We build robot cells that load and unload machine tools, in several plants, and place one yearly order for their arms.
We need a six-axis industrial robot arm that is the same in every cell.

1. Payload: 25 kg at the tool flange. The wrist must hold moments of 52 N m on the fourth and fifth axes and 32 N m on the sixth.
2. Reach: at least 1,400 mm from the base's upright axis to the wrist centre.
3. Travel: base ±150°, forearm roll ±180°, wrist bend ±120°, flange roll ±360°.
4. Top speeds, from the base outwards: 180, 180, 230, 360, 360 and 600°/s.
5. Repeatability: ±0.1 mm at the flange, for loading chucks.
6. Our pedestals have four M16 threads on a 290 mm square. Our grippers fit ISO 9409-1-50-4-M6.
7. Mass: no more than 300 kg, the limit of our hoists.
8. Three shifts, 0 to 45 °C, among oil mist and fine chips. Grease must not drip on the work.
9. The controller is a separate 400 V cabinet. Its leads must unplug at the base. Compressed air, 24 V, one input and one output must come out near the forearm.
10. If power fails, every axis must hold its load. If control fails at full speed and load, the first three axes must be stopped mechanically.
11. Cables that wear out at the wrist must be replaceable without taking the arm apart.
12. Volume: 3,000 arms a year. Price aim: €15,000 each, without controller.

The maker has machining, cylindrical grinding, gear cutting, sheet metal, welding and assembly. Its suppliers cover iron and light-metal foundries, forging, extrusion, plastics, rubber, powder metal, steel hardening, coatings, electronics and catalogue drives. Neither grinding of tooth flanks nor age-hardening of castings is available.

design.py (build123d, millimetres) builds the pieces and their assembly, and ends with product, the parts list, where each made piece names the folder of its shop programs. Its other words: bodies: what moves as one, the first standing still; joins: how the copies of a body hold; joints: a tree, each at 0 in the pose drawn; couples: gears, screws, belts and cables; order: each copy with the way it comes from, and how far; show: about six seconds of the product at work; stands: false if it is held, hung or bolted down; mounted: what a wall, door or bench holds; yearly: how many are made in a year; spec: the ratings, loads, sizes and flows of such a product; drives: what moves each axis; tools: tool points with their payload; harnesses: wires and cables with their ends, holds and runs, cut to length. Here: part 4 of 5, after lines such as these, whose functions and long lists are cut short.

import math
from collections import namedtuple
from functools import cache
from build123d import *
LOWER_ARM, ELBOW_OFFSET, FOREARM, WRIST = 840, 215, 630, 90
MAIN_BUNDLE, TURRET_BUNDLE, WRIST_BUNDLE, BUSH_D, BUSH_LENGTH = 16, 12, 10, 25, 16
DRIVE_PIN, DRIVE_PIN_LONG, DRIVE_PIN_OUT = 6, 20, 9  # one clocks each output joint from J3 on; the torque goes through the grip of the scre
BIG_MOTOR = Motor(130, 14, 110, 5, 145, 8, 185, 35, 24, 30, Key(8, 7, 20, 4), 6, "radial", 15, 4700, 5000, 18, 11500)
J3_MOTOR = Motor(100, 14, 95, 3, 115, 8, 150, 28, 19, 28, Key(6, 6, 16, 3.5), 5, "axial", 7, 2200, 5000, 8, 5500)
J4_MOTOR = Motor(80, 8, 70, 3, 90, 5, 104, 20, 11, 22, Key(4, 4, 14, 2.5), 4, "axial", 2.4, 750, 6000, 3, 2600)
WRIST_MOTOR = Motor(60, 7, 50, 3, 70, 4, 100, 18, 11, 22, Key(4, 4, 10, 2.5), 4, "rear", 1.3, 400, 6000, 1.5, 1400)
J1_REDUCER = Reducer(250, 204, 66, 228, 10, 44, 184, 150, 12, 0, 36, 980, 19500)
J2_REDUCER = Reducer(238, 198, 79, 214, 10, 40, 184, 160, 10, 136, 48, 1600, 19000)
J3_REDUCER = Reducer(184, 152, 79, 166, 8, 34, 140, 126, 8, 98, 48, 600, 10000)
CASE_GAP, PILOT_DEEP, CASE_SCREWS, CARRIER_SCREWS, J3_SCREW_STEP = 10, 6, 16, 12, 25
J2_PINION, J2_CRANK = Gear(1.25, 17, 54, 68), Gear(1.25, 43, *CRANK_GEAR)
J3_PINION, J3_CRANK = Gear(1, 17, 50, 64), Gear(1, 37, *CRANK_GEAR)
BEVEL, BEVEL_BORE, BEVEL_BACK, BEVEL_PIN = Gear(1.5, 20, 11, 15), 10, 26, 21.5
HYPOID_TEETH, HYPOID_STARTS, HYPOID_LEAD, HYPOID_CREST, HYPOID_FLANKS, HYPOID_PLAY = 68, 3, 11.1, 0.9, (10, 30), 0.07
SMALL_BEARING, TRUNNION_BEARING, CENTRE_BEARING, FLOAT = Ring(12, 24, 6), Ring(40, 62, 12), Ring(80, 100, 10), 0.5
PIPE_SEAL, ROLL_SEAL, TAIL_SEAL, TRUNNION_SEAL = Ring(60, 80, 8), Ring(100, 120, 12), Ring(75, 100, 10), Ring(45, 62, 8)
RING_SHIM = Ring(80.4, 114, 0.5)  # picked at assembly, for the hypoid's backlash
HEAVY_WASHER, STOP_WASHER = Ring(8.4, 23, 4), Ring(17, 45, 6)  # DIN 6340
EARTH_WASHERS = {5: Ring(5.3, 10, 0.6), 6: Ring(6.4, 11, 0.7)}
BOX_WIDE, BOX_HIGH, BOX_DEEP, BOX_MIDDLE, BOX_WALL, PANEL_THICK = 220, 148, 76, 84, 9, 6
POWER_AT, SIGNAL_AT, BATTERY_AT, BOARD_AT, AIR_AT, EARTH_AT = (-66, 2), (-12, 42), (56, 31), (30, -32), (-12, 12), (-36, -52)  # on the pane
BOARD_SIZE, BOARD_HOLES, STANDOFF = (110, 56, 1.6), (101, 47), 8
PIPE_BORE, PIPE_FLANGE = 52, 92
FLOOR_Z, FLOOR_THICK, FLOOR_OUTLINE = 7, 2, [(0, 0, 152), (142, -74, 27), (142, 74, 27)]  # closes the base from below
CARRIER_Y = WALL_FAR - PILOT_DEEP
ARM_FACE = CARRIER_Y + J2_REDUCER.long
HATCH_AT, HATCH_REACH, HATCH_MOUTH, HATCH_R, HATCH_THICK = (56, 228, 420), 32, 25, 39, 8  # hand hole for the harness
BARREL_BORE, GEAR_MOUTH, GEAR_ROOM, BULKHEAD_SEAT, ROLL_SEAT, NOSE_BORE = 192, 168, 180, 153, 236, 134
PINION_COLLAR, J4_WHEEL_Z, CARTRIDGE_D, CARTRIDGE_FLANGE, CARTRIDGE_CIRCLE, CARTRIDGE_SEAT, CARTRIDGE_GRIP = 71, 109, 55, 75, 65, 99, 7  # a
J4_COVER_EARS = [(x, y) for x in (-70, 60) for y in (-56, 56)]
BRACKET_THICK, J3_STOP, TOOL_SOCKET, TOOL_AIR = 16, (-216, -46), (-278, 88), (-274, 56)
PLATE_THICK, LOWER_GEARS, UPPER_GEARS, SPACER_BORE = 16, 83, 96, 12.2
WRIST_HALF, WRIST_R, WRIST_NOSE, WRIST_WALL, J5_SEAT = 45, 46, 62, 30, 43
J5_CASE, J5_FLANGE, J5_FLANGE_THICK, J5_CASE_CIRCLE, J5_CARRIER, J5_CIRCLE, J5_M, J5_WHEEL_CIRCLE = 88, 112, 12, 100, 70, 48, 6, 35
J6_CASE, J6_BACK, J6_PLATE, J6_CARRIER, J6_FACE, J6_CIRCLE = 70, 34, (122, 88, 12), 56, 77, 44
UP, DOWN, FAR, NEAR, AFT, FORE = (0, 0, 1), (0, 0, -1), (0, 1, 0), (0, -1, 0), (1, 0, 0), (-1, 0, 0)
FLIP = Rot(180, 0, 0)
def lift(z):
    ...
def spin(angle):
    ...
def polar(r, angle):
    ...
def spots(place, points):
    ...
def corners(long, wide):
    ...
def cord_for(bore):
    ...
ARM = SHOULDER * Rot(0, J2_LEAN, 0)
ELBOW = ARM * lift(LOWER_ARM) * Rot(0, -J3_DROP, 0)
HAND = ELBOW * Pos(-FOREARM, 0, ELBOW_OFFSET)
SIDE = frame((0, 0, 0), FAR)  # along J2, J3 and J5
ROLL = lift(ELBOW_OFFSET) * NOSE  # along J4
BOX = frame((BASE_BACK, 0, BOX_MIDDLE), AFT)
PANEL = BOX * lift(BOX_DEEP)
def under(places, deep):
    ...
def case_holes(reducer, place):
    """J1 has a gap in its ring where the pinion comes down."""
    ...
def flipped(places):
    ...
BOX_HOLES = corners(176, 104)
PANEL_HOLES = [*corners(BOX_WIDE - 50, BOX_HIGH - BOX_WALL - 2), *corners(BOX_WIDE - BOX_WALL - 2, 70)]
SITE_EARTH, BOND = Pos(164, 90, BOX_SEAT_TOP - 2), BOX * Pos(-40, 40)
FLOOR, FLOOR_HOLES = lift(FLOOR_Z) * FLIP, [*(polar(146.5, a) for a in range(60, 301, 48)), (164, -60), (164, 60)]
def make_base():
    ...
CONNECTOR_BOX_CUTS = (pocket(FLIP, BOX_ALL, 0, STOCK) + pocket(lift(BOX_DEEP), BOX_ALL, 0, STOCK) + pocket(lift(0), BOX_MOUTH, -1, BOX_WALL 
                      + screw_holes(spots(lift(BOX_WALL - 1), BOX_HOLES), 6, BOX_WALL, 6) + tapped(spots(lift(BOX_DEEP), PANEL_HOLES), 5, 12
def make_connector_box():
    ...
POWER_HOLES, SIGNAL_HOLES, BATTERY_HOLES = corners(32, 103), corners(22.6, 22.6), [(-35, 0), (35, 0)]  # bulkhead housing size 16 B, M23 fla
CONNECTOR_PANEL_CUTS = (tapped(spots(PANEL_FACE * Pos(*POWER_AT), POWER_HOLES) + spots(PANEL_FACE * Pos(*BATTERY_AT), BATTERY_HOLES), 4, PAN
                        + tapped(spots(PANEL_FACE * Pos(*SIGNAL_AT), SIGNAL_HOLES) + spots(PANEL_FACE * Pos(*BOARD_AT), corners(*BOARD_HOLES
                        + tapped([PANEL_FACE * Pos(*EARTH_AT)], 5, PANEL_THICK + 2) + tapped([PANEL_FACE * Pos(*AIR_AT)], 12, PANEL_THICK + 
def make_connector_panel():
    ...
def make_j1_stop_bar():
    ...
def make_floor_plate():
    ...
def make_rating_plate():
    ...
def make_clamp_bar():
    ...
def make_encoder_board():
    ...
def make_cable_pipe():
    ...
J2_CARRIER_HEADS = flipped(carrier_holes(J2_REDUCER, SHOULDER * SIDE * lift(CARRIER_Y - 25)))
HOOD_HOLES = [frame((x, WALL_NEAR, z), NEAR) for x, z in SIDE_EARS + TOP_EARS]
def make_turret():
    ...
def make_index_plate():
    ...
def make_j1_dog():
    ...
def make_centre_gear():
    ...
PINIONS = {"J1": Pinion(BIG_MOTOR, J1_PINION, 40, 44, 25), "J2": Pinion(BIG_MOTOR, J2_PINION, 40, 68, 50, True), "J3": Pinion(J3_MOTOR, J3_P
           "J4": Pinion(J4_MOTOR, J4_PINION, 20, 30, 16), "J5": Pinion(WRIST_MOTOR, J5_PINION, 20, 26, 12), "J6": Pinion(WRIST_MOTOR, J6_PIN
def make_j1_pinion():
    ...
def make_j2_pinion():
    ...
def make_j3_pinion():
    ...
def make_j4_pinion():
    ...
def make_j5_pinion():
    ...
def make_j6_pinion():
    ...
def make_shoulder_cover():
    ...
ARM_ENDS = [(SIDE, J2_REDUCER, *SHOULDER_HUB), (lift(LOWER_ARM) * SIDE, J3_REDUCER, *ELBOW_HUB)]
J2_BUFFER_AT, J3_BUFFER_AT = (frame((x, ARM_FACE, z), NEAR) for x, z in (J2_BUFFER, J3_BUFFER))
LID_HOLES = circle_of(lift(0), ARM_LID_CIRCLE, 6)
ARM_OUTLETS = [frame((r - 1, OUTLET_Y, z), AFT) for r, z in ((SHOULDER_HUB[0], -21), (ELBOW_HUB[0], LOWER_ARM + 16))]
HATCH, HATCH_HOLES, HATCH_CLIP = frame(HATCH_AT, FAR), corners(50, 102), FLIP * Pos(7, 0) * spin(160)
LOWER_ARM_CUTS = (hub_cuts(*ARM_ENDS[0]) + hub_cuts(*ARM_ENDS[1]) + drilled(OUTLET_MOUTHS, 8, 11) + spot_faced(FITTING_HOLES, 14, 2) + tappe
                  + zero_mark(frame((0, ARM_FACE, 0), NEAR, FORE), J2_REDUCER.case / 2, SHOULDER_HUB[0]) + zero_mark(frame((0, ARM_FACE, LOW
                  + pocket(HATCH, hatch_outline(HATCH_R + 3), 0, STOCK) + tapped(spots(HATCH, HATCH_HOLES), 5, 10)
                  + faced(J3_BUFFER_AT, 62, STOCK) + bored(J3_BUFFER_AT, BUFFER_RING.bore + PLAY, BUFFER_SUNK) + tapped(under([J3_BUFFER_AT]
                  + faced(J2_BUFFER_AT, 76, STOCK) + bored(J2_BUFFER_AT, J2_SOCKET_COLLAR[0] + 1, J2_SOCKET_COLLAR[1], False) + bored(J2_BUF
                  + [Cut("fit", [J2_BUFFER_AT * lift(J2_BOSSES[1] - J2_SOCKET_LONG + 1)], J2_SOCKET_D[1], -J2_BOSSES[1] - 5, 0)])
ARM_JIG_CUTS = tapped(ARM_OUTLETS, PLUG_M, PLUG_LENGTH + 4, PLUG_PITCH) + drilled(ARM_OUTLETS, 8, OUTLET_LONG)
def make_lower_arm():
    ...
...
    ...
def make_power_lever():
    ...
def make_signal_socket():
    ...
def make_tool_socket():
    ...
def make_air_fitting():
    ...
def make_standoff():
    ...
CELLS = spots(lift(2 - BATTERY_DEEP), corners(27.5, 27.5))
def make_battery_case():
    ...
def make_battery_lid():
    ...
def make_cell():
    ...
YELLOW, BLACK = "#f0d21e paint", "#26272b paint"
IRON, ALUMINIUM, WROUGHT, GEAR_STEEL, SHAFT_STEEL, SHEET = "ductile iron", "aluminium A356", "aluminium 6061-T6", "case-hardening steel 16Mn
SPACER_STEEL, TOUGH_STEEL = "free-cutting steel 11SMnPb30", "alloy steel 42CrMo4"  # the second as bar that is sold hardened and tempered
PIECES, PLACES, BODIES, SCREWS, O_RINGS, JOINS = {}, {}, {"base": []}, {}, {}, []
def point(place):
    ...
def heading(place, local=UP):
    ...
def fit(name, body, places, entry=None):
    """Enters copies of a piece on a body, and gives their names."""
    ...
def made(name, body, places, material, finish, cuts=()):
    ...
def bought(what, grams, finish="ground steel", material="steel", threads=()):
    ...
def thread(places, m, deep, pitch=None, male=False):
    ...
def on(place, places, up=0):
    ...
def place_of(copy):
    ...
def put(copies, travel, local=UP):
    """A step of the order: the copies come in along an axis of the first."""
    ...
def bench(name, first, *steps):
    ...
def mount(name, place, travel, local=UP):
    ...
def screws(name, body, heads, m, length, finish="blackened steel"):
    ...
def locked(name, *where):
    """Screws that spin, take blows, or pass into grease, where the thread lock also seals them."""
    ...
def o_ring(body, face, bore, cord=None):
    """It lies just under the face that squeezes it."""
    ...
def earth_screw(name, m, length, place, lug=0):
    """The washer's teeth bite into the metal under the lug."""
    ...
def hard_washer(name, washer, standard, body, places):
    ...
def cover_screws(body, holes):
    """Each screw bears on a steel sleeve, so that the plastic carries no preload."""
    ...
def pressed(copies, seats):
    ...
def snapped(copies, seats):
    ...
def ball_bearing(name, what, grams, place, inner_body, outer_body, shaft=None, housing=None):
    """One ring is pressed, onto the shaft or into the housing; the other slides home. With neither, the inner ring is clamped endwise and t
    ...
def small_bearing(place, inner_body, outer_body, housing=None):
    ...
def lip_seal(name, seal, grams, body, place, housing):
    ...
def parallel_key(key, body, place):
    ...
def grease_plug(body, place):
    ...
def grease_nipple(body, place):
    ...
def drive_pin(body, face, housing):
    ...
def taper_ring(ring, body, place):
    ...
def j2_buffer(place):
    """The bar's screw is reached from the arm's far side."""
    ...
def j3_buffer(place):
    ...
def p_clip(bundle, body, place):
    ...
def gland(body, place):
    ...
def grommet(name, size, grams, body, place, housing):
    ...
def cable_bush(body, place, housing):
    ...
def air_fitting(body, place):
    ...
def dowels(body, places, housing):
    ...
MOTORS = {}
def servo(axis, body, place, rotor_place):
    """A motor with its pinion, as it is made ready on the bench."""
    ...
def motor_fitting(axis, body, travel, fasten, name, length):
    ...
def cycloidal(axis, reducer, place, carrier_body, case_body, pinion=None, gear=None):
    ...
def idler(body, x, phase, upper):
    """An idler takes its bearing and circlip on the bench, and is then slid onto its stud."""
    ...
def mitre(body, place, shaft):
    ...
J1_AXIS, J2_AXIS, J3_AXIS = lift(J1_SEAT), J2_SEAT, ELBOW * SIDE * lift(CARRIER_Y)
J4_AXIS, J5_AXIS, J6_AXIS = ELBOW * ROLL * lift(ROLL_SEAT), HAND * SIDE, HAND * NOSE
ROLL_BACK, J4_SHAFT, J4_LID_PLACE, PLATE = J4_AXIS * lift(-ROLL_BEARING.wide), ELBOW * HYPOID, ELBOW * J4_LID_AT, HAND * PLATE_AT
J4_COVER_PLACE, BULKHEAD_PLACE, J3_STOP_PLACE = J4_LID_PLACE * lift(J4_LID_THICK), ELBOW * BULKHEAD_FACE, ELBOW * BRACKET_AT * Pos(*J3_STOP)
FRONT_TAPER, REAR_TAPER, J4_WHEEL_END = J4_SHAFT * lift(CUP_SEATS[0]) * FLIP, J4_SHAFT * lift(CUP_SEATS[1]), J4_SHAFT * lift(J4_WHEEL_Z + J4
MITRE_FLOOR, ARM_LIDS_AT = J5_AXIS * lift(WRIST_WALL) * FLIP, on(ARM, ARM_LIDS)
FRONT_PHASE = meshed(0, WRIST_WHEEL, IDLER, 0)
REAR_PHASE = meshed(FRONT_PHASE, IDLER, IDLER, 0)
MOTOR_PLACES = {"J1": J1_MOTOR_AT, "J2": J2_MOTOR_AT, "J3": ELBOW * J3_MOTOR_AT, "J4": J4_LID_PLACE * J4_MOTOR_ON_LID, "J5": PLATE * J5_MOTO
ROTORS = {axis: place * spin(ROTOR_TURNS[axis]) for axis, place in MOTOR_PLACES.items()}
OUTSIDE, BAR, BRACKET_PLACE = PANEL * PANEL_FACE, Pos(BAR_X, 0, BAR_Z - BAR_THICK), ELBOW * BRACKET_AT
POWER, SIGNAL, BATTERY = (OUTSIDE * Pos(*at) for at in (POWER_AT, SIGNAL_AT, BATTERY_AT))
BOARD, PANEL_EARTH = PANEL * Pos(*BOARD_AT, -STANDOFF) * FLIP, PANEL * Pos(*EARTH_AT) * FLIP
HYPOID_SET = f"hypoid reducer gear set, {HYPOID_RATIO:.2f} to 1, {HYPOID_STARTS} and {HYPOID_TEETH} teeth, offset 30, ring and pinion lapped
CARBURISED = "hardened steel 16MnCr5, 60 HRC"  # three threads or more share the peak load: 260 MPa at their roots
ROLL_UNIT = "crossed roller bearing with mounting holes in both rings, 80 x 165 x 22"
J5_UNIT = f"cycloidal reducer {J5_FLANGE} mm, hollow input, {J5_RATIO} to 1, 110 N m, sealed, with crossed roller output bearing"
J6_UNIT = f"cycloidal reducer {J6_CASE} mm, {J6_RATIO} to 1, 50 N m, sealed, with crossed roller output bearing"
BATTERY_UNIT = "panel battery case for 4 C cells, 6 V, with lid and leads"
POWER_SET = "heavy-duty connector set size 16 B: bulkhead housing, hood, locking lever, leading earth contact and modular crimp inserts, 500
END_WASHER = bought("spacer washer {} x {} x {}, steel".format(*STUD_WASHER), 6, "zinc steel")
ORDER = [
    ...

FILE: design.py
    bench("lower arm", made("Lower arm", "lower arm", ARM, ALUMINIUM, YELLOW, LOWER_ARM_CUTS + ARM_JIG_CUTS), *(grease_plug("lower arm", at) for at in on(ARM, ARM_OUTLETS, -2)), *j2_buffer(ARM * J2_BUFFER_AT),
          *(o_ring("lower arm", ARM * axis * lift(ARM_FACE + PILOT_DEEP) * FLIP, reducer.pilot - 2 * cord_for(reducer.pilot)) for axis, reducer, *_ in ARM_ENDS),
          put(cycloidal("J2", J2_REDUCER, J2_AXIS, "turret", "lower arm", J2_PINION, J2_CRANK), 30, DOWN),
          screws("J2 case screw", "lower arm", flipped(case_holes(J2_REDUCER, ARM * SIDE * lift(ARM_FACE - J2_REDUCER.case_grip))), 10, 60),
          mount("J3 reducer", J3_AXIS, 30, DOWN),
          screws("J3 case screw", "lower arm", flipped(case_holes(J3_REDUCER, ARM * lift(LOWER_ARM) * SIDE * lift(ARM_FACE - J3_REDUCER.case_grip))), 8, 50)),
    o_ring("turret", J2_AXIS, J2_REDUCER.recess + 2), mount("lower arm", J2_AXIS, 120), screws("J2 carrier screw", "turret", J2_CARRIER_HEADS, 10, 40),
    *j3_buffer(ARM * J3_BUFFER_AT),
    servo("J2", "turret", MOTOR_PLACES["J2"], ROTORS["J2"]), *motor_fitting("J2", "turret", 100, screws, "Main motor screw", 25),
    servo("J1", "turret", MOTOR_PLACES["J1"], ROTORS["J1"]), *motor_fitting("J1", "turret", 100, screws, "Main motor screw", 25),
    # elbow, J3 and J4
    bench("J4 spindle", made("J4 spindle", "forearm", J4_AXIS, SHAFT_STEEL, "blackened steel", J4_SPINDLE_CUTS),
          put(fit("Roll bearing inner ring", "forearm", ROLL_BACK, bought(ROLL_UNIT, 1121, material="bearing steel")) + fit("Roll bearing outer ring", "elbow", ROLL_BACK, bought(ROLL_UNIT, 1479, material="bearing steel")), 25, DOWN),
          put(made("Ring gear shim", "forearm", ROLL_BACK * lift(-RING_SHIM.wide), "stainless steel 304", "stainless steel"), 10, DOWN),
          put(fit("Hypoid ring", "forearm", ROLL_BACK * lift(-RING_SHIM.wide), bought(HYPOID_SET, 1010, material=CARBURISED)), 25, DOWN), locked("Ring gear screw", "forearm", on(ROLL_BACK, RING_GEAR_HOLES, 8 + RING_SHIM.wide), 5, 40),
          put(pressed(made("Tail tube", "forearm", J4_AXIS, SHAFT_STEEL, "blackened steel"), ["J4 spindle-1"]), 60, DOWN)),
    bench("cartridge", made("Pinion cartridge", "elbow", J4_SHAFT, SHAFT_STEEL, "steel"), *(put(pressed(taper_ring("cup", "elbow", at), ["Pinion cartridge-1"]), 20) for at in (FRONT_TAPER, REAR_TAPER))),
    bench("J4 shaft", fit("Hypoid pinion", "J4 shaft", J4_SHAFT, bought(HYPOID_SET, 245, material=CARBURISED, threads=thread([PINION_END], 8, 24))),
          put(pressed(taper_ring("cone", "J4 shaft", FRONT_TAPER), ["Hypoid pinion-1"]), 65, DOWN), put(made("Preload spacer", "J4 shaft", J4_SHAFT, TOUGH_STEEL, "steel"), 50),
          mount("cartridge", J4_SHAFT, 65), put(taper_ring("cone", "J4 shaft", REAR_TAPER), 45), parallel_key(J4_WHEEL_KEY, "J4 shaft", J4_SHAFT * HYPOID_KEY)),
    bench("elbow", made("Elbow housing", "elbow", ELBOW, ALUMINIUM, YELLOW, ELBOW_HOUSING_CUTS + ELBOW_JIG_CUTS),
          mount("J4 spindle", J4_AXIS, 200, DOWN), locked("Roll bearing screw", "elbow", flipped(on(ROLL_BACK, ROLL_HOLES, 5.4)), 5, 30),
          {**mount("J4 shaft", J4_SHAFT, 100), "lead": HYPOID_LEAD, "at": point(J4_SHAFT)}, locked("Cartridge screw", "elbow", on(J4_SHAFT, CARTRIDGE_HEADS), 5, 16),
          put(made("J4 wheel", "J4 shaft", J4_SHAFT * lift(J4_WHEEL_Z), TOUGH_STEEL, "steel"), 35), hard_washer("J4 wheel washer", HEAVY_WASHER, "DIN 6340", "J4 shaft", J4_WHEEL_END),
          locked("J4 wheel screw", "J4 shaft", J4_WHEEL_END * lift(HEAVY_WASHER.wide), 8, 25), dowels("elbow", spots(J4_LID_PLACE, J4_LID_DOWELS), "Elbow housing-1"),
          put(made("J4 gear lid", "elbow", J4_LID_PLACE, WROUGHT, BLACK, J4_GEAR_LID_CUTS), 25), screws("J4 lid screw", "elbow", on(J4_LID_PLACE, J4_LID_HEADS), 6, 25),
          grease_nipple("elbow", ELBOW * J3_INLET), *(grease_plug("elbow", ELBOW * at) for at in (J4_INLET, J4_LID_AT * J4_OUTLET)),
          put(made("Elbow bracket", "elbow", BRACKET_PLACE, "structural steel S355", BLACK, ELBOW_BRACKET_CUTS), 40, DOWN), locked("Bracket screw", "elbow", on(ELBOW, BRACKET_HOLES, BRACKET_THICK), 10, 35),
          put(made("J3 stop pin", "elbow", J3_STOP_PLACE * FLIP, TOUGH_STEEL, "blackened steel", J3_STOP_PIN_CUTS), 25), hard_washer("Stop pin washer", STOP_WASHER, "DIN 6340", "elbow", J3_STOP_PLACE * lift(BRACKET_THICK)),
          locked("Stop pin screw", "elbow", J3_STOP_PLACE * lift(BRACKET_THICK + STOP_WASHER.wide), 16, 35),
          put(fit("Tool socket", "elbow", BRACKET_PLACE * Pos(*TOOL_SOCKET) * FLIP, bought("M12 sealed bulkhead coupler, 4 pins, M16 x 1.5", 35, "nickel", "brass", thread([lift(0)], 16, BRACKET_THICK, 1.5, True))), 35),
          air_fitting("elbow", BRACKET_PLACE * Pos(*TOOL_AIR) * FLIP), o_ring("elbow", J3_AXIS, J3_REDUCER.recess + 2)),
    mount("elbow", J3_AXIS, 120, DOWN), hard_washer("Carrier washer", HEAVY_WASHER, "DIN 6340", "elbow", on(ELBOW, J3_CARRIER_HEADS)),
    screws("J3 carrier screw", "elbow", on(ELBOW, J3_CARRIER_HEADS, HEAVY_WASHER.wide), 8, 40),
    servo("J3", "elbow", MOTOR_PLACES["J3"], ROTORS["J3"]), *motor_fitting("J3", "elbow", 90, screws, "J3 motor screw", 30),
    servo("J4", "elbow", MOTOR_PLACES["J4"], ROTORS["J4"]), *motor_fitting("J4", "elbow", 50, screws, "J4 motor screw", 16),
    bench("bulkhead", made("J4 bulkhead", "elbow", BULKHEAD_PLACE, WROUGHT, "aluminium", BULKHEAD_CUTS), *p_clip(WRIST_BUNDLE, "elbow", BULKHEAD_PLACE * BULKHEAD_CLIP),
          put(lip_seal("Tail seal", TAIL_SEAL, 62, "elbow", BULKHEAD_PLACE * lift(TAIL_SEAL.wide - BULKHEAD_HUB) * FLIP, "J4 bulkhead-1"), 20)),
    o_ring("elbow", BULKHEAD_PLACE, GEAR_MOUTH), mount("bulkhead", BULKHEAD_PLACE, 60), screws("Bulkhead screw", "elbow", on(BULKHEAD_PLACE, BULKHEAD_HEADS), 5, 16),
    bench("seal ring", made("Seal ring", "elbow", ELBOW * FRONT_FACE, WROUGHT, BLACK), put(lip_seal("Roll seal", ROLL_SEAL, 95, "elbow", ELBOW * FRONT_FACE * lift(ROLL_SEAL.wide) * FLIP, "Seal ring-1"), 30)),
    o_ring("elbow", ELBOW * FRONT_FACE, NOSE_BORE), mount("seal ring", J4_AXIS, 50), screws("Seal ring screw", "elbow", on(ELBOW * FRONT_FACE, SEAL_RING_HEADS), 5, 25),
    # forearm, J5 and J6
    bench("forearm", made("Forearm", "forearm", HAND, ALUMINIUM, YELLOW, FOREARM_CUTS), cable_bush("forearm", HAND * FOREARM_BUSH, "Forearm-1"), dowels("forearm", spots(PLATE, PLATE_DOWELS), "Forearm-1"),
          drive_pin("forearm", HAND * FOREARM_BUSH * FOREARM_PIN, "Forearm-1")),
    mount("forearm", J4_AXIS, 30), locked("Forearm screw", "forearm", on(J4_AXIS, FOREARM_HEADS), 6, 20),
    grommet("Tail grommet", f"{TUBE_BORE} x {TUBE_BORE - 6}", 14, "forearm", J4_AXIS * lift(TAIL_TUBE.start) * FLIP, "Tail tube-1"),
    bench("wrist", made("Wrist housing", "wrist", HAND, ALUMINIUM, YELLOW, WRIST_HOUSING_CUTS), put(small_bearing(J5_AXIS * lift(WRIST_WALL), "J6 cross shaft", "wrist", "Wrist housing-1"), 90, DOWN),
          grease_plug("wrist", HAND * MITRE_INLET)),
    mount("wrist", HAND, 130, FORE), o_ring("forearm", PLATE, J5_CASE),
    bench("J5 reducer", fit("J5 reducer case", "forearm", J5_AXIS, bought(J5_UNIT, 650, "blackened steel"))
          + fit("J5 reducer carrier", "wrist", J5_AXIS, bought(J5_UNIT, 750, threads=thread(flipped(under(J5_CARRIER_HOLES, -J5_SEAT)), J5_M, 10)))
          + fit("J5 reducer input", "J5 input", J5_AXIS, bought(J5_UNIT, 200, threads=thread(J5_INPUT_HOLES, 3, 8))), drive_pin("wrist", J5_AXIS * J5_PIN, "J5 reducer carrier-1")),
    mount("J5 reducer", J5_AXIS, 50),
    locked("J5 case screw", "forearm", on(PLATE, J5_CASE_HOLES, J5_FLANGE_THICK - 5), 5, 16),
    put(made("Pressure ring", "wrist", MITRE_FLOOR, TOUGH_STEEL, "steel"), 115), locked("J5 carrier screw", "wrist", on(MITRE_FLOOR, J5_CARRIER_HEADS), J5_M, 25),
    bench("cross shaft", made("Cross shaft", "J6 cross shaft", J5_AXIS, TOUGH_STEEL, "steel", CROSS_SHAFT_CUTS), *mitre("J6 cross shaft", J5_AXIS, "Cross shaft-1")),
    mount("cross shaft", J5_AXIS, 200, DOWN), put(made("Bearing spacer", "J6 cross shaft", J5_AXIS * lift(WALL_BEARING_TOP), SPACER_STEEL, "steel"), 80),
    bench("J6 reducer", fit("J6 reducer case", "wrist", J6_AXIS, bought(J6_UNIT, 800, "blackened steel"))
          + fit("J6 reducer carrier", "flange", J6_AXIS, bought(J6_UNIT, 650, threads=thread(J6_CARRIER_HOLES, 4, 10))) + fit("J6 reducer input", "J6 input", J6_AXIS * spin(180 / BEVEL.teeth), bought(J6_UNIT, 80)),
          *mitre("J6 input", J6_AXIS * spin(180 / BEVEL.teeth), "J6 reducer input-1"), drive_pin("flange", J6_AXIS * J6_PIN, "J6 reducer carrier-1")),
    o_ring("wrist", HAND * WRIST_FRONT, J6_CASE), mount("J6 reducer", J6_AXIS, 70), screws("J6 case screw", "wrist", spots(J6_AXIS * lift(WRIST_NOSE + J6_PLATE[2] - 5), J6_CASE_HOLES), 5, 16),
    put(made("Tool flange", "flange", J6_AXIS * lift(J6_FACE), SHAFT_STEEL, "nickel", TOOL_FLANGE_CUTS), 20), locked("Flange screw", "flange", on(J6_AXIS * lift(J6_FACE), TOOL_HEADS), 4, 16),
    put(ball_bearing("Trunnion bearing", "open ball bearing 6908, 40 x 62 x 12", 112, J5_AXIS * lift(BEARING_SUNK - WRIST_HALF), "forearm", "wrist", housing="Wrist housing-1"), 60, DOWN),
    put(lip_seal("Trunnion seal", TRUNNION_SEAL, 24, "wrist", J5_AXIS * lift(-WRIST_HALF), "Wrist housing-1"), 45, DOWN),
    put(made("Trunnion", "forearm", HAND * TRUNNION_AT, SHAFT_STEEL, YELLOW, TRUNNION_CUTS), 60), screws("Trunnion screw", "forearm", on(HAND * TRUNNION_AT, TRUNNION_HEADS), 4, 12),
    grease_plug("forearm", HAND * TRUNNION_AT * MITRE_OUTLET),
    put(made("J5 wheel", "J5 input", J5_AXIS * lift(LOWER_GEARS), TOUGH_STEEL, "steel"), 40), locked("J5 wheel screw", "J5 input", on(J5_AXIS * lift(LOWER_GEARS), J5_WHEEL_HEADS), 3, 10),
    put(small_bearing(J5_AXIS * lift(WHEEL_BEARING_Z), "J6 cross shaft", "J5 input"), 35),

    put(made("Wheel spacer", "J6 cross shaft", J5_AXIS * lift(LOWER_TOP), SPACER_STEEL, "steel"), 30), parallel_key(WRIST_MOTOR.key, "J6 cross shaft", J5_AXIS * SHAFT_KEY),
    put(made("J6 wheel", "J6 cross shaft", J5_AXIS * lift(UPPER_GEARS), TOUGH_STEEL, "steel"), 25),
    put(fit("Shaft washer", "J6 cross shaft", J5_AXIS * lift(UPPER_GEARS + J6_WHEEL_LONG), bought("shaft end washer 4.3 x 18 x 2", 3.7, "zinc steel")), 10),
    locked("Shaft screw", "J6 cross shaft", J5_AXIS * lift(UPPER_GEARS + J6_WHEEL_LONG + 2), 4, 12),
    servo("J5", "forearm", MOTOR_PLACES["J5"], ROTORS["J5"]), servo("J6", "forearm", MOTOR_PLACES["J6"], ROTORS["J6"]),
    bench("wrist drive", made("Motor plate", "forearm", PLATE, WROUGHT, "aluminium", MOTOR_PLATE_CUTS),
          *(step for axis in ("J5", "J6") for step in motor_fitting(axis, "forearm", 60, locked, "Wrist motor screw", 16))),
    mount("wrist drive", PLATE, 150), locked("Motor plate screw", "forearm", on(PLATE, PLATE_HEADS), 5, 20),
    put(made("Front stud", "forearm", PLATE * STUDS[0], SHAFT_STEEL, "steel") + made("Rear stud", "forearm", PLATE * STUDS[1], SHAFT_STEEL, "steel"), 50),
    *idler("J5 idler", FRONT_IDLER_X, FRONT_PHASE, False), put(made("Stud spacer", "forearm", J5_AXIS * Pos(FRONT_IDLER_X, 0, LOWER_TOP - IDLER_LIP), SPACER_STEEL, "steel"), 30),
    *idler("J6 front idler", FRONT_IDLER_X, FRONT_PHASE, True), *idler("J6 rear idler", REAR_IDLER_X, REAR_PHASE, True),
    put(fit("Stud washer", "forearm", on(PLATE, STUDS, STUD_TOP), END_WASHER), 15), locked("Stud screw", "forearm", on(PLATE, STUDS, STUD_TOP + STUD_WASHER.wide), 5, 40),
    # connector box
    put(made("Connector box", "base", BOX, ALUMINIUM, BLACK, CONNECTOR_BOX_CUTS), 30), screws("Box screw", "base", spots(BOX * lift(BOX_WALL - 1), BOX_HOLES), 6, 20), *earth_screw("Earth screw", 5, 8, BOND, 1),
    bench("panel", made("Connector panel", "base", PANEL, SHEET, BLACK, CONNECTOR_PANEL_CUTS),
          put(fit("Power socket", "base", POWER, bought(POWER_SET, 230, "#a9adb0 paint", "aluminium")), 30),
          screws("Socket screw", "base", spots(POWER * lift(SOCKET_FLANGE), POWER_HOLES), 4, 10),
          put(fit("Signal socket", "base", SIGNAL, bought("M23 flange socket, 19 pins", 55, "nickel", "brass")), 30), screws("Signal socket screw", "base", spots(SIGNAL * lift(SOCKET_FLANGE), SIGNAL_HOLES), 3, 8),
          air_fitting("base", OUTSIDE * Pos(*AIR_AT)), *earth_screw("Earth screw", 5, 8, PANEL_EARTH, 1),
          put(fit("Standoff", "base", spots(BOARD * lift(-STANDOFF), corners(*BOARD_HOLES)), bought("hexagon standoff M3 x 8, male and female", 1.6, "brass", "brass", thread([lift(0)], 3, 6, male=True) + thread([lift(STANDOFF)], 3, 6))), 15),
          put(made("Encoder board", "base", BOARD, "FR4", "green"), 20), screws("Board screw", "base", spots(BOARD * lift(BOARD_SIZE[2]), corners(*BOARD_HOLES)), 3, 6)),
    mount("panel", PANEL, 60), screws("Panel screw", "base", spots(OUTSIDE, PANEL_HOLES), 5, 12),
    put(fit("Battery case", "base", BATTERY, bought(BATTERY_UNIT, 70, "black plastic", "ABS")), 70), put(fit("Cell", "base", on(BATTERY, CELLS), bought("alkaline cell LR14, 1.5 V", 68, "#b8873a paint")), 65),
    put(fit("Battery lid", "base", BATTERY * lift(SOCKET_FLANGE), bought("lid with contacts for the battery case", 22, "black plastic", "ABS")), 15), screws("Battery screw", "base", spots(BATTERY * lift(2 * SOCKET_FLANGE), BATTERY_HOLES), 4, 12),
    put(fit("Power plug", "base", POWER * lift(SOCKET_HIGH), bought(POWER_SET, 310, "#b9bdc0 paint", "aluminium")), 30),
    put(snapped(fit("Power lever", "base", POWER * lift(SOCKET_HIGH), bought(POWER_SET, 14, "#a9adb0 plastic", "PA6")), ["Power socket-1", "Power plug-1"]), 35, FORE),
    # covers; the harness has been drawn in through the open hubs and the hand hole, and its plugs are passed through the lids
    bench("hatch", made("Arm hatch", "lower arm", ARM * HATCH, WROUGHT, YELLOW, ARM_HATCH_CUTS), *p_clip(MAIN_BUNDLE, "lower arm", ARM * HATCH * HATCH_CLIP)),
    mount("hatch", ARM * HATCH, 30), screws("Hatch screw", "lower arm", spots(ARM * HATCH * lift(HATCH_THICK), HATCH_HOLES), 5, 16),
    put(made("Arm lid", "lower arm", ARM_LIDS_AT, "acetal (POM)", "#f0d21e plastic"), 20), *cover_screws("lower arm", [hole for lid in ARM_LIDS_AT for hole in on(lid, LID_HOLES)]),
    gland("elbow", ELBOW * ELBOW_GLAND_AT), cable_bush("elbow", ELBOW * ELBOW_BUSH, "Elbow housing-1"),
    put(made("Floor plate", "base", FLOOR, "steel DC01", "zinc steel"), 20), screws("Floor screw", "base", spots(FLOOR * lift(FLOOR_THICK), FLOOR_HOLES), 4, 8),
    put(made("Gear cover", "forearm", HAND * COVER_AT, "aluminium A380", YELLOW, GEAR_COVER_CUTS), 60), screws("Gear cover screw", "forearm", on(HAND * COVER_AT, COVER_HEADS), 4, 12), grease_plug("forearm", on(HAND * COVER_AT, COVER_PLUGS)),
    put(made("Rear cap", "elbow", ELBOW * BACK_FACE, "ABS", "#f0d21e plastic"), 30), *cover_screws("elbow", on(ELBOW * BACK_FACE, CAP_HOLES)),
    put(made("J4 motor cover", "elbow", J4_COVER_PLACE, "ABS", "#222326 plastic"), 140), *cover_screws("elbow", spots(J4_COVER_PLACE, J4_COVER_EARS)),
    put(made("Elbow dome", "elbow", ELBOW * DOME_AT, "ABS", "#f0d21e plastic"), 200), *cover_screws("elbow", on(ELBOW * DOME_AT, DOME_HOLES)),
    put(made("Shoulder cover", "turret", lift(0), "ABS", "#f0d21e plastic"), 300, NEAR), *cover_screws("turret", HOOD_HOLES),
]
for axis, arm_end in (("J2", ARM), ("J3", ARM * lift(LOWER_ARM))):  # the cases turn with the arm
    PLACES[axis + " reducer case"] = [arm_end * SIDE * lift(CARRIER_Y)]


# The controller stands in its own cabinet. Its stop button drops the amplifiers' contactor and the brake rail, so all six brakes close.
# Power socket, pins 3n-2 to 3n: U, V, W from amplifier n (400 V; 8, 12, 5.6, 2.4, 1.2 and 1.2 A at the drives' rated torque, and 2.5 times that at their peak). Pins 1 to 9 bear 40 A.
# The windings give 1.2 N m/A (J4 to J6: 1), so their back EMF is 335 V at most. Pins 17+2n and 18+2n: brake output n (24 V; 0.9 to 0.3 A).
# Earth comes in on the socket's leading contact, and a crimped splice hands it on to panel, base and motors.
# Signal socket: 5 V 1 A for the encoders, a twisted serial pair for each, and the tool's 24 V 1 A, fused in the controller, with one input and one output.
# Four cells, 6 V, keep the encoders' turn counts through a diode and a fuse. The board hands all signals on, by one screened cable for each encoder, and earths the screens through its standoffs.
# Plugs outside the closed rooms are sealed round ones. The wrist's harness parts from the arm's under the rear cap.
# A loose coil takes up the turn of J1 (0.7 and 0.9 m) and of J4 (1.3 m): 240 degrees a metre at most, half of what the 4 mm cables in it bear.
# At J2 and J3 the bundle passes loose through the arm lids, and twists all the way from the hatch's clip to the turret (0.9 m, 110 degrees a metre) or, by a turn laid in
# through the hand hole, to the elbow (1.4 m, 70 degrees a metre). Its clamps are closed with each axis in the middle of its range.
WINDINGS = {"J1": (1.5, 8, 0.9), "J2": (2.5, 12, 0.9), "J3": (1, 5.6, 0.6), "J4": (0.5, 2.4, 0.4), "J5": (0.5, 1.2, 0.3), "J6": (0.5, 1.2, 0.3)}  # mm2, amps, the brake's amps
PLUG_KINDS = {BIG_MOTOR: ("M23 6", "M12 8"), J3_MOTOR: ("M17 7", "M12 8"), J4_MOTOR: ("M12 power 6", "M8 8"), WRIST_MOTOR: ("Mini-Fit 2x3", "Micro-Fit 2x4")}
BOARD_SOCKETS, WRIST_AXES = {"J1": ("J1", "J2"), "J2": ("J3", "J4", "J5", "J6")}, ("J5", "J6")  # the board's two sockets differ in size, and have eight pins for each encoder
ENCODER_NETS = {axis: ["+5V", "GND", axis + "_SD", axis + "_SDN", "BACKUP", "GND", "SCREEN"] for axis in WINDINGS}
TOOL_NETS = ["TOOL_24V", "TOOL_OUT", "TOOL_0V", "TOOL_IN"]
SIGNAL_NETS = ["TOOL_OUT", "TOOL_0V", "TOOL_24V", "TOOL_IN", *(name for nets in ENCODER_NETS.values() for name in nets[2:4]), "GND", "GND", "+5V_IN", "+5V_IN"]


def plug(copy, by, place, **more):
    return {"on": copy, "by": by, "at": point(place), "out": heading(place), "row": heading(place, AFT), **more}


def motor_plugs(*axes):
    """Like motors have like plugs; the leads of the nearer one don't reach the other."""
    ends = {}
    for axis in axes:
        motor, place = PINIONS[axis].motor, MOTOR_PLACES[axis]
        more = {"exit": list(FORE), "row": heading(place)} if motor is BIG_MOTOR else {}
        for use, by, at in zip(("power", "encoder"), PLUG_KINDS[motor], on(place, motor_sockets(motor))):
            ends[f"{axis} {use}"] = plug(MOTORS[axis][0], by, at, keyed="labels and lead lengths", **more)
    return ends


def pins(end, count, before=0):
    return end, range(before + 1, before + count + 1)


def wrist_pins(axis, use, count):
    return pins("wrist " + use, count, count * WRIST_AXES.index(axis))


def arm_pins(axis, use, count):
    """Where the arm's harness ends for an axis."""
    return wrist_pins(axis, use, count) if axis in WRIST_AXES else pins(f"{axis} {use}", count)


def named(end, numbers):
    return [f"{end}.{pin}" for pin in numbers]


def supply_pins(k):
    return [*named(*pins("power", 3, 3 * k)), "earths.1", *named(*pins("power", 2, 18 + 2 * k))]


def motor_wires(axis, starts, ends):
    mm2, amps, brake = WINDINGS[axis]
    leads = [(axis + "_U", mm2, "red", amps), (axis + "_V", mm2, "white", amps), (axis + "_W", mm2, "black", amps), ("PE", mm2, "green-yellow", 0),
             (axis + "_BRAKE", 0.5, "brown", brake), ("BRAKE_0V", 0.5, "blue", brake)]
    return [[name, start, end, f"{size} mm2 PTFE flex 600 V {colour}", load] for (name, size, colour, load), start, end in zip(leads, starts, ends)]


def signal_cable(kind, d, start, end, nets, colours, amps):
    return {"kind": kind, "d": d, "from": start[0], "to": end[0], "cores": [[name, str(a), str(b), colour, amps] for name, a, b, colour in zip(nets, start[1], end[1], colours.split())]}


def encoder_cable(axis, start, end):
    """The last core is the screen's drain wire."""
    return signal_cable("3x2x0.14 screened robot cable", 4, start, end, ENCODER_NETS[axis], "red black blue violet orange grey clear", 0.15)


def wrist_plugs(other, way):
    """The pairs lie on the J4 bulkhead."""
    place = ELBOW * ROLL * spin(255) * lift(BULKHEAD_SEAT - 13)
    return {"wrist " + use: {"by": by, "at": point(place * Pos(r, 0)), "out": heading(place, way), "row": heading(place, AFT), "body": "elbow", "mates": f"{other}.wrist {use}"}
            for use, by, r in (("power", "Micro-Fit 2x6", 77), ("encoder", "Micro-Fit 2x7", 53))}


def clipped(bundle, number):
    place = place_of(f"Cable clip {bundle}-{number}") * lift(bundle / 2 + CLIP_BAND)
    return {"by": f"Cable clip {bundle}-{number}", "at": point(place), "along": heading(place, FAR)}


def gripped(copy, up):
    return {"by": copy, "at": point(place_of(copy) * lift(up)), "along": heading(place_of(copy))}


def led(place, *points):
    return [point(place * Pos(*at)) for at in points]


def coiled(place, r, start, sweep_angle, low, high):
    """Points of a loose coil round a joint's axis; it winds up and unwinds as the joint turns."""
    count = round(abs(sweep_angle) / 45)
    return led(place, *((*polar(r, start + sweep_angle * k / count), low + (high - low) * k / count) for k in range(count + 1)))


def earth_lug(copy, place, out):
    return {"on": copy, "by": "ring M5", "at": point(place * lift(EARTH_WASHERS[5].wide)), "out": list(out), "row": heading(place)}


def covered(cover, *via):
    return {"via": list(via), "cover": cover}


HARNESSES = [
    {"name": "Arm", "after": "Tail grommet-1",
     "ends": {"power": plug("Power plug-1", "heavy-duty 30", POWER * lift(-SOCKET_BACK) * FLIP, drawn="Power socket-1", amps=40, mm2=2.5, fitted_in_place=True),
              "earth contact": plug("Power socket-1", "ferrule", POWER * Pos(0, 37, -SOCKET_BACK) * FLIP), "earths": {"by": "splice", "at": [216, -38, 106], "along": list(FAR)},
              "base earth": earth_lug("Earth screw-1", BOND, FAR), "panel earth": earth_lug("Earth screw-2", PANEL_EARTH, NEAR),
              "air in": plug("Air fitting-2", "fitting", place_of("Air fitting-2") * lift(-AIR_THREAD) * FLIP), "air out": plug("Air fitting-1", "fitting", place_of("Air fitting-1") * lift(-AIR_THREAD) * FLIP),
              "tool lines": {"board": "Encoder board-1", "ref": "J8"}, "tool": plug("Tool socket-1", "M12 4", place_of("Tool socket-1") * lift(-TOOL_SOCKET_BACK) * FLIP),
              **{ref + " lines": {"board": "Encoder board-1", "ref": ref} for ref in BOARD_SOCKETS}, **motor_plugs("J1", "J2", "J3", "J4"), **wrist_plugs("Wrist", NEAR)},
     "holds": {"turret root": clipped(TURRET_BUNDLE, 2), "turret clip": clipped(TURRET_BUNDLE, 1), "main root": clipped(MAIN_BUNDLE, 2), "main clip": clipped(MAIN_BUNDLE, 1),
               "box fork": {"at": [186, -60, 84], "along": list(FORE)}, "turret fork": {"at": [-140, -70, 300], "along": list(NEAR)}, "J1 fork": {"at": [-40, -218, 395], "along": [0.8, 0, 0.6]},
               "hatch": {**clipped(MAIN_BUNDLE, 3), "after": "@hatch"}, "web": gripped("Cable gland-1", 12), "barrel": gripped("Cable bush-2", -7)},
     "runs": [["power", 58, "box fork"], ["box fork", 60, "earths"], ["earths", 60, "earth contact"], ["earths", 90, "base earth"], ["earths", 115, "panel earth"],
              covered("braid", "box fork", 150, "turret root"), covered("braid", "box fork", 165, [135, 4, 62], "main root"),
              ["air in", 205, "main root"], ["tool lines", 195, "main root"], covered("braid", "J1 lines", 200, "turret root"), covered("braid", "J2 lines", 200, "main root"),
              covered("braid", "turret root", 670, *coiled(lift(0), 66, 30, 240, 40, 62), [8, -26, 84], [0, -12, 120], [-4, -10, 240], [-24, -14, 284], "turret clip", 105, [-120, -36, 294], "turret fork"),
              covered("braid", "turret fork", 85, "J2 power"), ["turret fork", 135, [-140, -125, 312], "J2 encoder"],
              covered("braid", "turret fork", 260, [-146, -150, 300], [-110, -205, 335], "J1 fork"), covered("braid", "J1 fork", 100, "J1 power"), ["J1 fork", 110, "J1 encoder"],
              covered("braid", "main root", 925, [55, 45, 40], *coiled(lift(0), 100, 90, 180, 30, 34), [48, -58, 48], [36, -8, 78], [8, 8, 125], [8, 4, 240], [-6, 40, 296], "main clip"),
              covered("sleeve", "main clip", 925, [-70, 148, 252], [-110, 210, 222], [-155, 280, 250], [-150, 320, 310], [-110, 305, 385],
                      *led(ARM, (0, 250, 0), (14, 200, 45), (46, 196, 150), (38, 198, 320)), "hatch"),
              covered("sleeve", "hatch", 1370, *coiled(ARM * Pos(54, 0, 500) * SIDE, 52, -20, -340, 198, 170), *led(ARM, (82, 170, 650), (50, 176, 760)), *led(ARM_LIDS_AT[1], (14, 14, -34), (-3, 2, 8)),
                      *led(ELBOW, (-30, 300, 8), (-90, 334, 26), (-155, 290, 46), (-162, 190, 50)), "web"),
              covered("sleeve", "web", 195, *led(ELBOW, (-145, 0, 40), (-100, -18, 22)), "J3 power"), ["web", 210, *led(ELBOW, (-148, 0, 34), (-100, -22, 5)), "J3 encoder"],
              covered("sleeve", "web", 215, *led(J4_COVER_PLACE, (-95, 10, 6), (-60, 10, 10)), "J4 power"), ["web", 220, *led(J4_COVER_PLACE, (-95, -6, 8), (-60, -12, 18)), "J4 encoder"],
              ["web", 255, *led(ELBOW, (-180, -14, 42), (-235, -45, 55)), "tool"], ["web", 265, *led(ELBOW, (-180, -10, 34), (-225, -28, 34), (-270, 10, 50)), "air out"],
              covered("braid", "web", 145, *led(ELBOW, (-148, 0, 56)), "barrel"), ["barrel", 105, "wrist power"], ["barrel", 92, "wrist encoder"]],
     "wires": [*(["PE", "earths.1", end + ".1", "2.5 mm2 green-yellow", 0] for end in ("earth contact", "base earth", "panel earth")),
               *(wire for k, axis in enumerate(WINDINGS) for wire in motor_wires(axis, supply_pins(k), named(*arm_pins(axis, "power", 6))))],
     "cables": [*(encoder_cable(axis, pins(ref + " lines", 7, 8 * k), arm_pins(axis, "encoder", 7)) for ref, axes in BOARD_SOCKETS.items() for k, axis in enumerate(axes)),
                signal_cable("4x0.14 robot cable", 4, pins("tool lines", 4), pins("tool", 4), TOOL_NETS, "brown white blue black", 1), {"kind": "black PU hose 6x4", "d": 6, "from": "air in", "to": "air out"}]},
    # Its leads are long enough to plug the motors while their plate is held over the gear case.
    {"name": "Wrist", "after": "Tail grommet-1",
     "ends": {**wrist_plugs("Arm", FAR), **motor_plugs(*WRIST_AXES)},
     "holds": {"bulkhead": clipped(WRIST_BUNDLE, 1), "forearm": gripped("Cable bush-1", -7)},
     "runs": [["wrist power", 85, "bulkhead"], ["wrist encoder", 75, "bulkhead"],
              covered("braid", "bulkhead", 1310, *coiled(ELBOW * ROLL, 76, 10, 675, 128, 109), *led(ELBOW * ROLL, (60, 14, 110), (28, 32, 124), (0, 20, 155), (-6, 6, 210)), "forearm"),
              covered("braid", "forearm", 165, *led(HAND, (285, -25, 22), (244, -15, 42)), "J6 power"), ["forearm", 160, *led(HAND, (290, -25, 17), (262, -20, 37)), "J6 encoder"],
              covered("braid", "forearm", 260, *led(HAND, (271, -15, -42), (190, -25, -42)), "J5 power"), ["forearm", 270, *led(HAND, (271, -22, -38), (165, -30, -38)), "J5 encoder"]],
     "wires": [wire for axis in WRIST_AXES for wire in motor_wires(axis, named(*wrist_pins(axis, "power", 6)), named(*pins(axis + " power", 6)))],
     "cables": [encoder_cable(axis, wrist_pins(axis, "encoder", 7), pins(axis + " encoder", 7)) for axis in WRIST_AXES]},
    {"name": "Signal", "after": "Board screw-1",
     "ends": {"socket": plug("Signal socket-1", "lead", SIGNAL * lift(-SOCKET_BACK) * FLIP, pitch=0.8), "board": {"board": "Encoder board-1", "ref": "J7"}},
     "runs": [covered("grey braid", "socket", 110, [205, 8, 100], "board")],
     "wires": [[name, f"socket.{pin}", f"board.{pin}", "AWG26 " + {"GND": "black", "+5V_IN": "red"}.get(name, "white"), 1] for pin, name in enumerate(SIGNAL_NETS[:19], 1) if "_SD" not in name],
     "cables": [signal_cable("2x0.14 twisted pair", 2.2, pins("socket", 2, 4 + 2 * k), pins("board", 2, 4 + 2 * k), nets[2:4], "blue violet", 0.05) for k, nets in enumerate(ENCODER_NETS.values())]},
    {"name": "Backup", "after": "Battery case-1",
     "ends": {"cells": plug("Battery case-1", "lead", BATTERY * lift(-BATTERY_DEEP) * FLIP, pitch=3), "board": {"board": "Encoder board-1", "ref": "J9"}},
     "runs": [covered("twisted", "cells", 90, [193, 64, 84], "board")],
     "wires": [["CELLS", "cells.1", "board.1", "AWG24 red", 0.01], ["GND", "cells.2", "board.2", "AWG24 black", 0.01]]},
]


def placed(name, piece=None):
    piece = piece or (make_cap_screw(*SCREWS[name]) if name in SCREWS else make_o_ring(*O_RINGS[name]))
    return [place * piece for place in PLACES[name]]


if __name__ == "__main__":
    assembly = Compound(children=[
        *placed("Base", make_base()),  # Base
        *placed("J1 stop bar", make_j1_stop_bar()),  # J1 stop bar
        *placed("Stop bar screw, thread lock"),  # Stop bar screw, thread lock
        *placed("Serrated washer M6", make_washer(*EARTH_WASHERS[6])),  # Serrated washer M6
        *placed("Site earth screw"),  # Site earth screw
        *placed("Rating plate", make_rating_plate()),  # Rating plate
        *placed("Rating plate screw"),  # Rating plate screw
        *placed("J1 reducer case", make_reducer_case(J1_REDUCER)),  # J1 reducer case
        *placed("J1 reducer carrier", make_reducer_carrier(J1_REDUCER)),  # J1 reducer carrier
        *placed("J1 reducer main bearing", make_main_bearing(J1_REDUCER)),  # J1 reducer main bearing
        *placed("J1 reducer disc", make_cycloid_disc(J1_REDUCER)),  # J1 reducer disc
        *placed("J1 reducer input", make_j1_reducer_input()),  # J1 reducer input
        *placed("Centre gear", make_centre_gear()),  # Centre gear
        *placed("Centre gear screw, thread lock"),  # Centre gear screw, thread lock
        *placed("Centre bearing inner ring", make_inner_ring(CENTRE_BEARING)),  # Centre bearing inner ring
        *placed("Centre bearing outer ring", make_outer_ring(CENTRE_BEARING)),  # Centre bearing outer ring
        *placed("Turret", make_turret()),  # Turret
        *placed("Pipe seal", make_lip_seal(PIPE_SEAL)),  # Pipe seal
        *placed("O-ring 204"),  # O-ring 204
        *placed("J1 case screw"),  # J1 case screw
        *placed("J1 dog", make_j1_dog()),  # J1 dog
        *placed("Index plate", make_index_plate()),  # Index plate
        *placed("Index screw"),  # Index screw
        *placed("Grease nipple", make_grease_nipple()),  # Grease nipple
        *placed("Grease plug", make_grease_plug()),  # Grease plug
        *placed("Cable clip 12", make_p_clip(TURRET_BUNDLE)),  # Cable clip 12
        *placed("Cable clip 10", make_p_clip(WRIST_BUNDLE)),  # Cable clip 10
        *placed("Clip screw, thread lock"),  # Clip screw, thread lock
        *placed("Cable clip 16", make_p_clip(MAIN_BUNDLE)),  # Cable clip 16
        *placed("O-ring 62"),  # O-ring 62
        *placed("J1 carrier screw"),  # J1 carrier screw
        *placed("Cable pipe", make_cable_pipe()),  # Cable pipe
        *placed("Pipe screw"),  # Pipe screw
        *placed("Pipe grommet", make_grommet(PIPE_BORE, 44)),  # Pipe grommet
        *placed("Tail grommet", make_grommet(TUBE_BORE, TUBE_BORE - 6)),  # Tail grommet
        *placed("Clamp bar", make_clamp_bar()),  # Clamp bar
        *placed("Bar screw"),  # Bar screw
        *placed("Lower arm", make_lower_arm()),  # Lower arm
        *placed("O-ring 194"),  # O-ring 194
        *placed("O-ring 148"),  # O-ring 148
        *placed("J2 reducer case", make_reducer_case(J2_REDUCER)),  # J2 reducer case
        *placed("J2 reducer carrier", make_reducer_carrier(J2_REDUCER)),  # J2 reducer carrier
        *placed("J2 reducer main bearing", make_main_bearing(J2_REDUCER)),  # J2 reducer main bearing
        *placed("J2 reducer disc", make_cycloid_disc(J2_REDUCER)),  # J2 reducer disc
        *placed("J2 reducer crank", make_reducer_crank(J2_REDUCER, J2_CRANK)),  # J2 reducer crank
        *placed("J2 case screw"),  # J2 case screw
        *placed("J3 reducer case", make_reducer_case(J3_REDUCER)),  # J3 reducer case
        *placed("J3 reducer carrier", make_reducer_carrier(J3_REDUCER)),  # J3 reducer carrier
        *placed("J3 reducer main bearing", make_main_bearing(J3_REDUCER)),  # J3 reducer main bearing
        *placed("J3 reducer disc", make_cycloid_disc(J3_REDUCER)),  # J3 reducer disc
        *placed("J3 reducer crank", make_reducer_crank(J3_REDUCER, J3_CRANK)),  # J3 reducer crank
        *placed("J3 case screw"),  # J3 case screw
        *placed("O-ring 138"),  # O-ring 138
        *placed("J2 carrier screw"),  # J2 carrier screw
        *placed("J2 stop socket", make_j2_stop_socket()),  # J2 stop socket
        *placed("J2 stop bar", make_j2_stop_bar()),  # J2 stop bar
        *placed("J2 stop screw, thread lock"),  # J2 stop screw, thread lock
        *placed("Buffer post", make_buffer_post()),  # Buffer post
        *placed("Buffer ring", make_buffer_ring()),  # Buffer ring
        *placed("Buffer screw, thread lock"),  # Buffer screw, thread lock
        *placed("Main motor housing", make_motor_housing(BIG_MOTOR)),  # Main motor housing
        *placed("Main motor stator", make_motor_stator(BIG_MOTOR)),  # Main motor stator
        *placed("Main motor rotor", make_motor_rotor(BIG_MOTOR)),  # Main motor rotor
        *placed("Main motor brake", make_motor_brake(BIG_MOTOR)),  # Main motor brake
        *placed("Main motor encoder", make_motor_encoder(BIG_MOTOR)),  # Main motor encoder
        *placed("Key 8", make_key(BIG_MOTOR.key)),  # Key 8
        *placed("J2 pinion", make_j2_pinion()),  # J2 pinion
        *placed("J2 pinion screw, thread lock"),  # J2 pinion screw, thread lock
        *placed("O-ring 110"),  # O-ring 110
        *placed("Main motor screw"),  # Main motor screw
        *placed("J1 pinion", make_j1_pinion()),  # J1 pinion
        *placed("J1 pinion screw, thread lock"),  # J1 pinion screw, thread lock
        *placed("Arm lid", make_arm_lid()),  # Arm lid
        *placed("Cable gland", make_gland()),  # Cable gland
        *placed("J4 spindle", make_j4_spindle()),  # J4 spindle
        *placed("Roll bearing inner ring", make_roll_inner_ring()),  # Roll bearing inner ring
        *placed("Roll bearing outer ring", make_roll_outer_ring()),  # Roll bearing outer ring
        *placed("Ring gear shim", make_ring_gear_shim()),  # Ring gear shim
        *placed("Hypoid ring", make_hypoid_ring()),  # Hypoid ring
        *placed("Ring gear screw, thread lock"),  # Ring gear screw, thread lock
        *placed("Tail tube", make_tail_tube()),  # Tail tube
        *placed("Hypoid pinion", make_hypoid_pinion()),  # Hypoid pinion
        *placed("Key 4 long", make_key(J4_MOTOR.key)),  # Key 4 long
        *placed("J4 wheel", make_j4_wheel()),  # J4 wheel
        *placed("Pinion cartridge", make_pinion_cartridge()),  # Pinion cartridge
        *placed("Pinion bearing cup", make_taper_cup()),  # Pinion bearing cup
        *placed("Pinion bearing cone", make_taper_cone()),  # Pinion bearing cone
        *placed("Preload spacer", make_preload_spacer()),  # Preload spacer
        *placed("Cartridge screw, thread lock"),  # Cartridge screw, thread lock
        *placed("J4 wheel washer", make_washer(*HEAVY_WASHER)),  # J4 wheel washer
        *placed("J4 wheel screw, thread lock"),  # J4 wheel screw, thread lock
        *placed("Elbow housing", make_elbow_housing()),  # Elbow housing
        *placed("Roll bearing screw, thread lock"),  # Roll bearing screw, thread lock
        *placed("Dowel", make_dowel(5, 16)),  # Dowel
        *placed("J4 gear lid", make_j4_gear_lid()),  # J4 gear lid
        *placed("J4 lid screw"),  # J4 lid screw
        *placed("Elbow bracket", make_elbow_bracket()),  # Elbow bracket
        *placed("Bracket screw, thread lock"),  # Bracket screw, thread lock
        *placed("J3 stop pin", make_j3_stop_pin()),  # J3 stop pin
        *placed("Stop pin washer", make_washer(*STOP_WASHER)),  # Stop pin washer
        *placed("Stop pin screw, thread lock"),  # Stop pin screw, thread lock
        *placed("Tool socket", make_tool_socket()),  # Tool socket
        *placed("Air fitting", make_air_fitting()),  # Air fitting
        *placed("O-ring 100"),  # O-ring 100
        *placed("Carrier washer", make_washer(*HEAVY_WASHER)),  # Carrier washer
        *placed("J3 carrier screw"),  # J3 carrier screw
        *placed("J3 motor housing", make_motor_housing(J3_MOTOR)),  # J3 motor housing
        *placed("J3 motor stator", make_motor_stator(J3_MOTOR)),  # J3 motor stator
        *placed("J3 motor rotor", make_motor_rotor(J3_MOTOR)),  # J3 motor rotor
        *placed("J3 motor brake", make_motor_brake(J3_MOTOR)),  # J3 motor brake
        *placed("J3 motor encoder", make_motor_encoder(J3_MOTOR)),  # J3 motor encoder
        *placed("Key 6", make_key(J3_MOTOR.key)),  # Key 6
        *placed("J3 pinion", make_j3_pinion()),  # J3 pinion
        *placed("J3 pinion screw, thread lock"),  # J3 pinion screw, thread lock
        *placed("O-ring 95"),  # O-ring 95
        *placed("J3 motor screw"),  # J3 motor screw
        *placed("J4 motor housing", make_motor_housing(J4_MOTOR)),  # J4 motor housing

        *placed("J4 motor stator", make_motor_stator(J4_MOTOR)),  # J4 motor stator
        *placed("J4 motor rotor", make_motor_rotor(J4_MOTOR)),  # J4 motor rotor
        *placed("J4 motor brake", make_motor_brake(J4_MOTOR)),  # J4 motor brake
        *placed("J4 motor encoder", make_motor_encoder(J4_MOTOR)),  # J4 motor encoder
        *placed("J4 pinion", make_j4_pinion()),  # J4 pinion
        *placed("J4 pinion screw, thread lock"),  # J4 pinion screw, thread lock
        *placed("O-ring 70"),  # O-ring 70
        *placed("J4 motor screw"),  # J4 motor screw
        *placed("Seal ring", make_seal_ring()),  # Seal ring
        *placed("Roll seal", make_lip_seal(ROLL_SEAL)),  # Roll seal
        *placed("O-ring 134"),  # O-ring 134
        *placed("Seal ring screw"),  # Seal ring screw
        *placed("Forearm", make_forearm()),  # Forearm
        *placed("Cable bush", make_grommet(BUSH_D, WRIST_BUNDLE)),  # Cable bush
        *placed("Forearm screw, thread lock"),  # Forearm screw, thread lock
        *placed("Drive pin", make_dowel(DRIVE_PIN, DRIVE_PIN_LONG)),  # Drive pin
        *placed("J4 bulkhead", make_j4_bulkhead()),  # J4 bulkhead
        *placed("Tail seal", make_lip_seal(TAIL_SEAL)),  # Tail seal
        *placed("O-ring 168"),  # O-ring 168
        *placed("Bulkhead screw"),  # Bulkhead screw
        *placed("Wrist housing", make_wrist_housing()),  # Wrist housing
        *placed("Bearing 6901 inner ring", make_inner_ring(SMALL_BEARING)),  # Bearing 6901 inner ring
        *placed("Bearing 6901 outer ring", make_outer_ring(SMALL_BEARING)),  # Bearing 6901 outer ring
        *placed("O-ring 88"),  # O-ring 88
        *placed("J5 reducer case", make_j5_reducer_case()),  # J5 reducer case
        *placed("J5 reducer carrier", make_j5_reducer_carrier()),  # J5 reducer carrier
        *placed("J5 reducer input", make_j5_reducer_input()),  # J5 reducer input
        *placed("J5 case screw, thread lock"),  # J5 case screw, thread lock
        *placed("Pressure ring", make_pressure_ring()),  # Pressure ring
        *placed("J5 carrier screw, thread lock"),  # J5 carrier screw, thread lock
        *placed("Cross shaft", make_cross_shaft()),  # Cross shaft
        *placed("Mitre gear", make_mitre_gear()),  # Mitre gear
        *placed("Mitre pin", make_spring_pin(3, 20)),  # Mitre pin
        *placed("Bearing spacer", make_bearing_spacer()),  # Bearing spacer
        *placed("J6 reducer case", make_j6_reducer_case()),  # J6 reducer case
        *placed("J6 reducer carrier", make_j6_reducer_carrier()),  # J6 reducer carrier
        *placed("J6 reducer input", make_j6_reducer_input()),  # J6 reducer input
        *placed("J6 case screw"),  # J6 case screw
        *placed("Tool flange", make_tool_flange()),  # Tool flange
        *placed("Flange screw, thread lock"),  # Flange screw, thread lock
        *placed("Trunnion", make_trunnion()),  # Trunnion
        *placed("Trunnion bearing inner ring", make_inner_ring(TRUNNION_BEARING)),  # Trunnion bearing inner ring
        *placed("Trunnion bearing outer ring", make_outer_ring(TRUNNION_BEARING)),  # Trunnion bearing outer ring
        *placed("Trunnion seal", make_lip_seal(TRUNNION_SEAL)),  # Trunnion seal
        *placed("Trunnion screw"),  # Trunnion screw
        *placed("J5 wheel", make_j5_wheel()),  # J5 wheel
        *placed("J5 wheel screw, thread lock"),  # J5 wheel screw, thread lock
        *placed("Wheel spacer", make_wheel_spacer()),  # Wheel spacer
        *placed("Key 4", make_key(WRIST_MOTOR.key)),  # Key 4
        *placed("J6 wheel", make_j6_wheel()),  # J6 wheel
        *placed("Shaft washer", make_washer(4.3, 18, 2)),  # Shaft washer
        *placed("Shaft screw, thread lock"),  # Shaft screw, thread lock
        *placed("Wrist motor housing", make_motor_housing(WRIST_MOTOR)),  # Wrist motor housing
        *placed("Wrist motor stator", make_motor_stator(WRIST_MOTOR)),  # Wrist motor stator
        *placed("Wrist motor rotor", make_motor_rotor(WRIST_MOTOR)),  # Wrist motor rotor
        *placed("Wrist motor brake", make_motor_brake(WRIST_MOTOR)),  # Wrist motor brake
        *placed("Wrist motor encoder", make_motor_encoder(WRIST_MOTOR)),  # Wrist motor encoder
        *placed("J5 pinion", make_j5_pinion()),  # J5 pinion
        *placed("J5 pinion screw, thread lock"),  # J5 pinion screw, thread lock
        *placed("J6 pinion", make_j6_pinion()),  # J6 pinion
        *placed("J6 pinion screw, thread lock"),  # J6 pinion screw, thread lock
        *placed("Motor plate", make_motor_plate()),  # Motor plate
        *placed("O-ring 50"),  # O-ring 50
        *placed("Wrist motor screw, thread lock"),  # Wrist motor screw, thread lock
        *placed("Motor plate screw, thread lock"),  # Motor plate screw, thread lock
        *placed("Front stud", make_front_stud()),  # Front stud
        *placed("Rear stud", make_rear_stud()),  # Rear stud
        *placed("Idler", make_idler()),  # Idler
        *placed("Circlip", make_circlip()),  # Circlip
        *placed("Stud spacer", make_stud_spacer()),  # Stud spacer
        *placed("Stud washer", make_washer(*STUD_WASHER)),  # Stud washer
        *placed("Stud screw, thread lock"),  # Stud screw, thread lock
        *placed("Connector box", make_connector_box()),  # Connector box
        *placed("Box screw"),  # Box screw
        *placed("Connector panel", make_connector_panel()),  # Connector panel
        *placed("Power socket", make_power_socket()),  # Power socket
        *placed("Socket screw"),  # Socket screw
        *placed("Signal socket", make_signal_socket()),  # Signal socket
        *placed("Signal socket screw"),  # Signal socket screw
        *placed("Serrated washer M5", make_washer(*EARTH_WASHERS[5])),  # Serrated washer M5
        *placed("Earth screw"),  # Earth screw
        *placed("Standoff", make_standoff()),  # Standoff
        *placed("Encoder board", make_encoder_board()),  # Encoder board
        *placed("Board screw"),  # Board screw
        *placed("Panel screw"),  # Panel screw
        *placed("Battery case", make_battery_case()),  # Battery case
        *placed("Cell", make_cell()),  # Cell
        *placed("Battery lid", make_battery_lid()),  # Battery lid
        *placed("Battery screw"),  # Battery screw
        *placed("Power plug", make_power_hood()),  # Power plug
        *placed("Power lever", make_power_lever()),  # Power lever
        *placed("Arm hatch", make_arm_hatch()),  # Arm hatch
        *placed("Hatch screw"),  # Hatch screw
        *placed("Floor plate", make_floor_plate()),  # Floor plate
        *placed("Floor screw"),  # Floor screw
        *placed("Gear cover", make_gear_cover()),  # Gear cover
        *placed("Gear cover screw"),  # Gear cover screw
        *placed("Rear cap", make_rear_cap()),  # Rear cap
        *placed("Cover sleeve", make_cover_sleeve()),  # Cover sleeve
        *placed("Cover screw"),  # Cover screw
        *placed("J4 motor cover", make_j4_motor_cover()),  # J4 motor cover
        *placed("Elbow dome", make_elbow_dome()),  # Elbow dome
        *placed("Shoulder cover", make_shoulder_cover()),  # Shoulder cover
    ])


# ================================================================ motion
def hinge(name, parent, child, place, span=None):
    return {"name": name, "type": "hinge", "on": parent, "moves": child, "at": point(place), "axis": heading(place), **({"range": list(span)} if span else {})}


def shaft(body, parent, place):
    return hinge(body, parent, body, place)


def spur(follower, driver, wheel, pinion, gear, mate, way=-1):
    return {"follows": follower, "drive": driver, "ratio": way * mate.teeth / gear.teeth, "between": [wheel, pinion]}


def unit(follower, driver, ratio, *between):
    return {"follows": follower, "drive": driver, "ratio": ratio, "between": list(between), "unit": True}


def first_stage(axis, ratio, pinion, gear):
    return [unit(f"{axis} crank 1", axis, ratio, f"{axis} reducer crank-1", f"{axis} reducer disc-1"),
            spur(f"{axis} rotor", f"{axis} crank 1", f"{axis} pinion-1", f"{axis} reducer crank-1", pinion, gear),
            *(spur(f"{axis} crank {k}", f"{axis} rotor", f"{axis} reducer crank-{k}", f"{axis} pinion-1", gear, pinion) for k in (2, 3))]


def drive(axis, rated, peak, speed, **more):
    return {"joint": axis, "by": MOTORS[axis][1:3], "rated": rated, "peak": peak, "speed": speed, "brake": True, **more}


product = {
    "name": "Six-axis industrial robot arm, 25 kg",
    "yearly": 3000,
    "pieces": PIECES,
    "bodies": BODIES,
    "joins": JOINS,
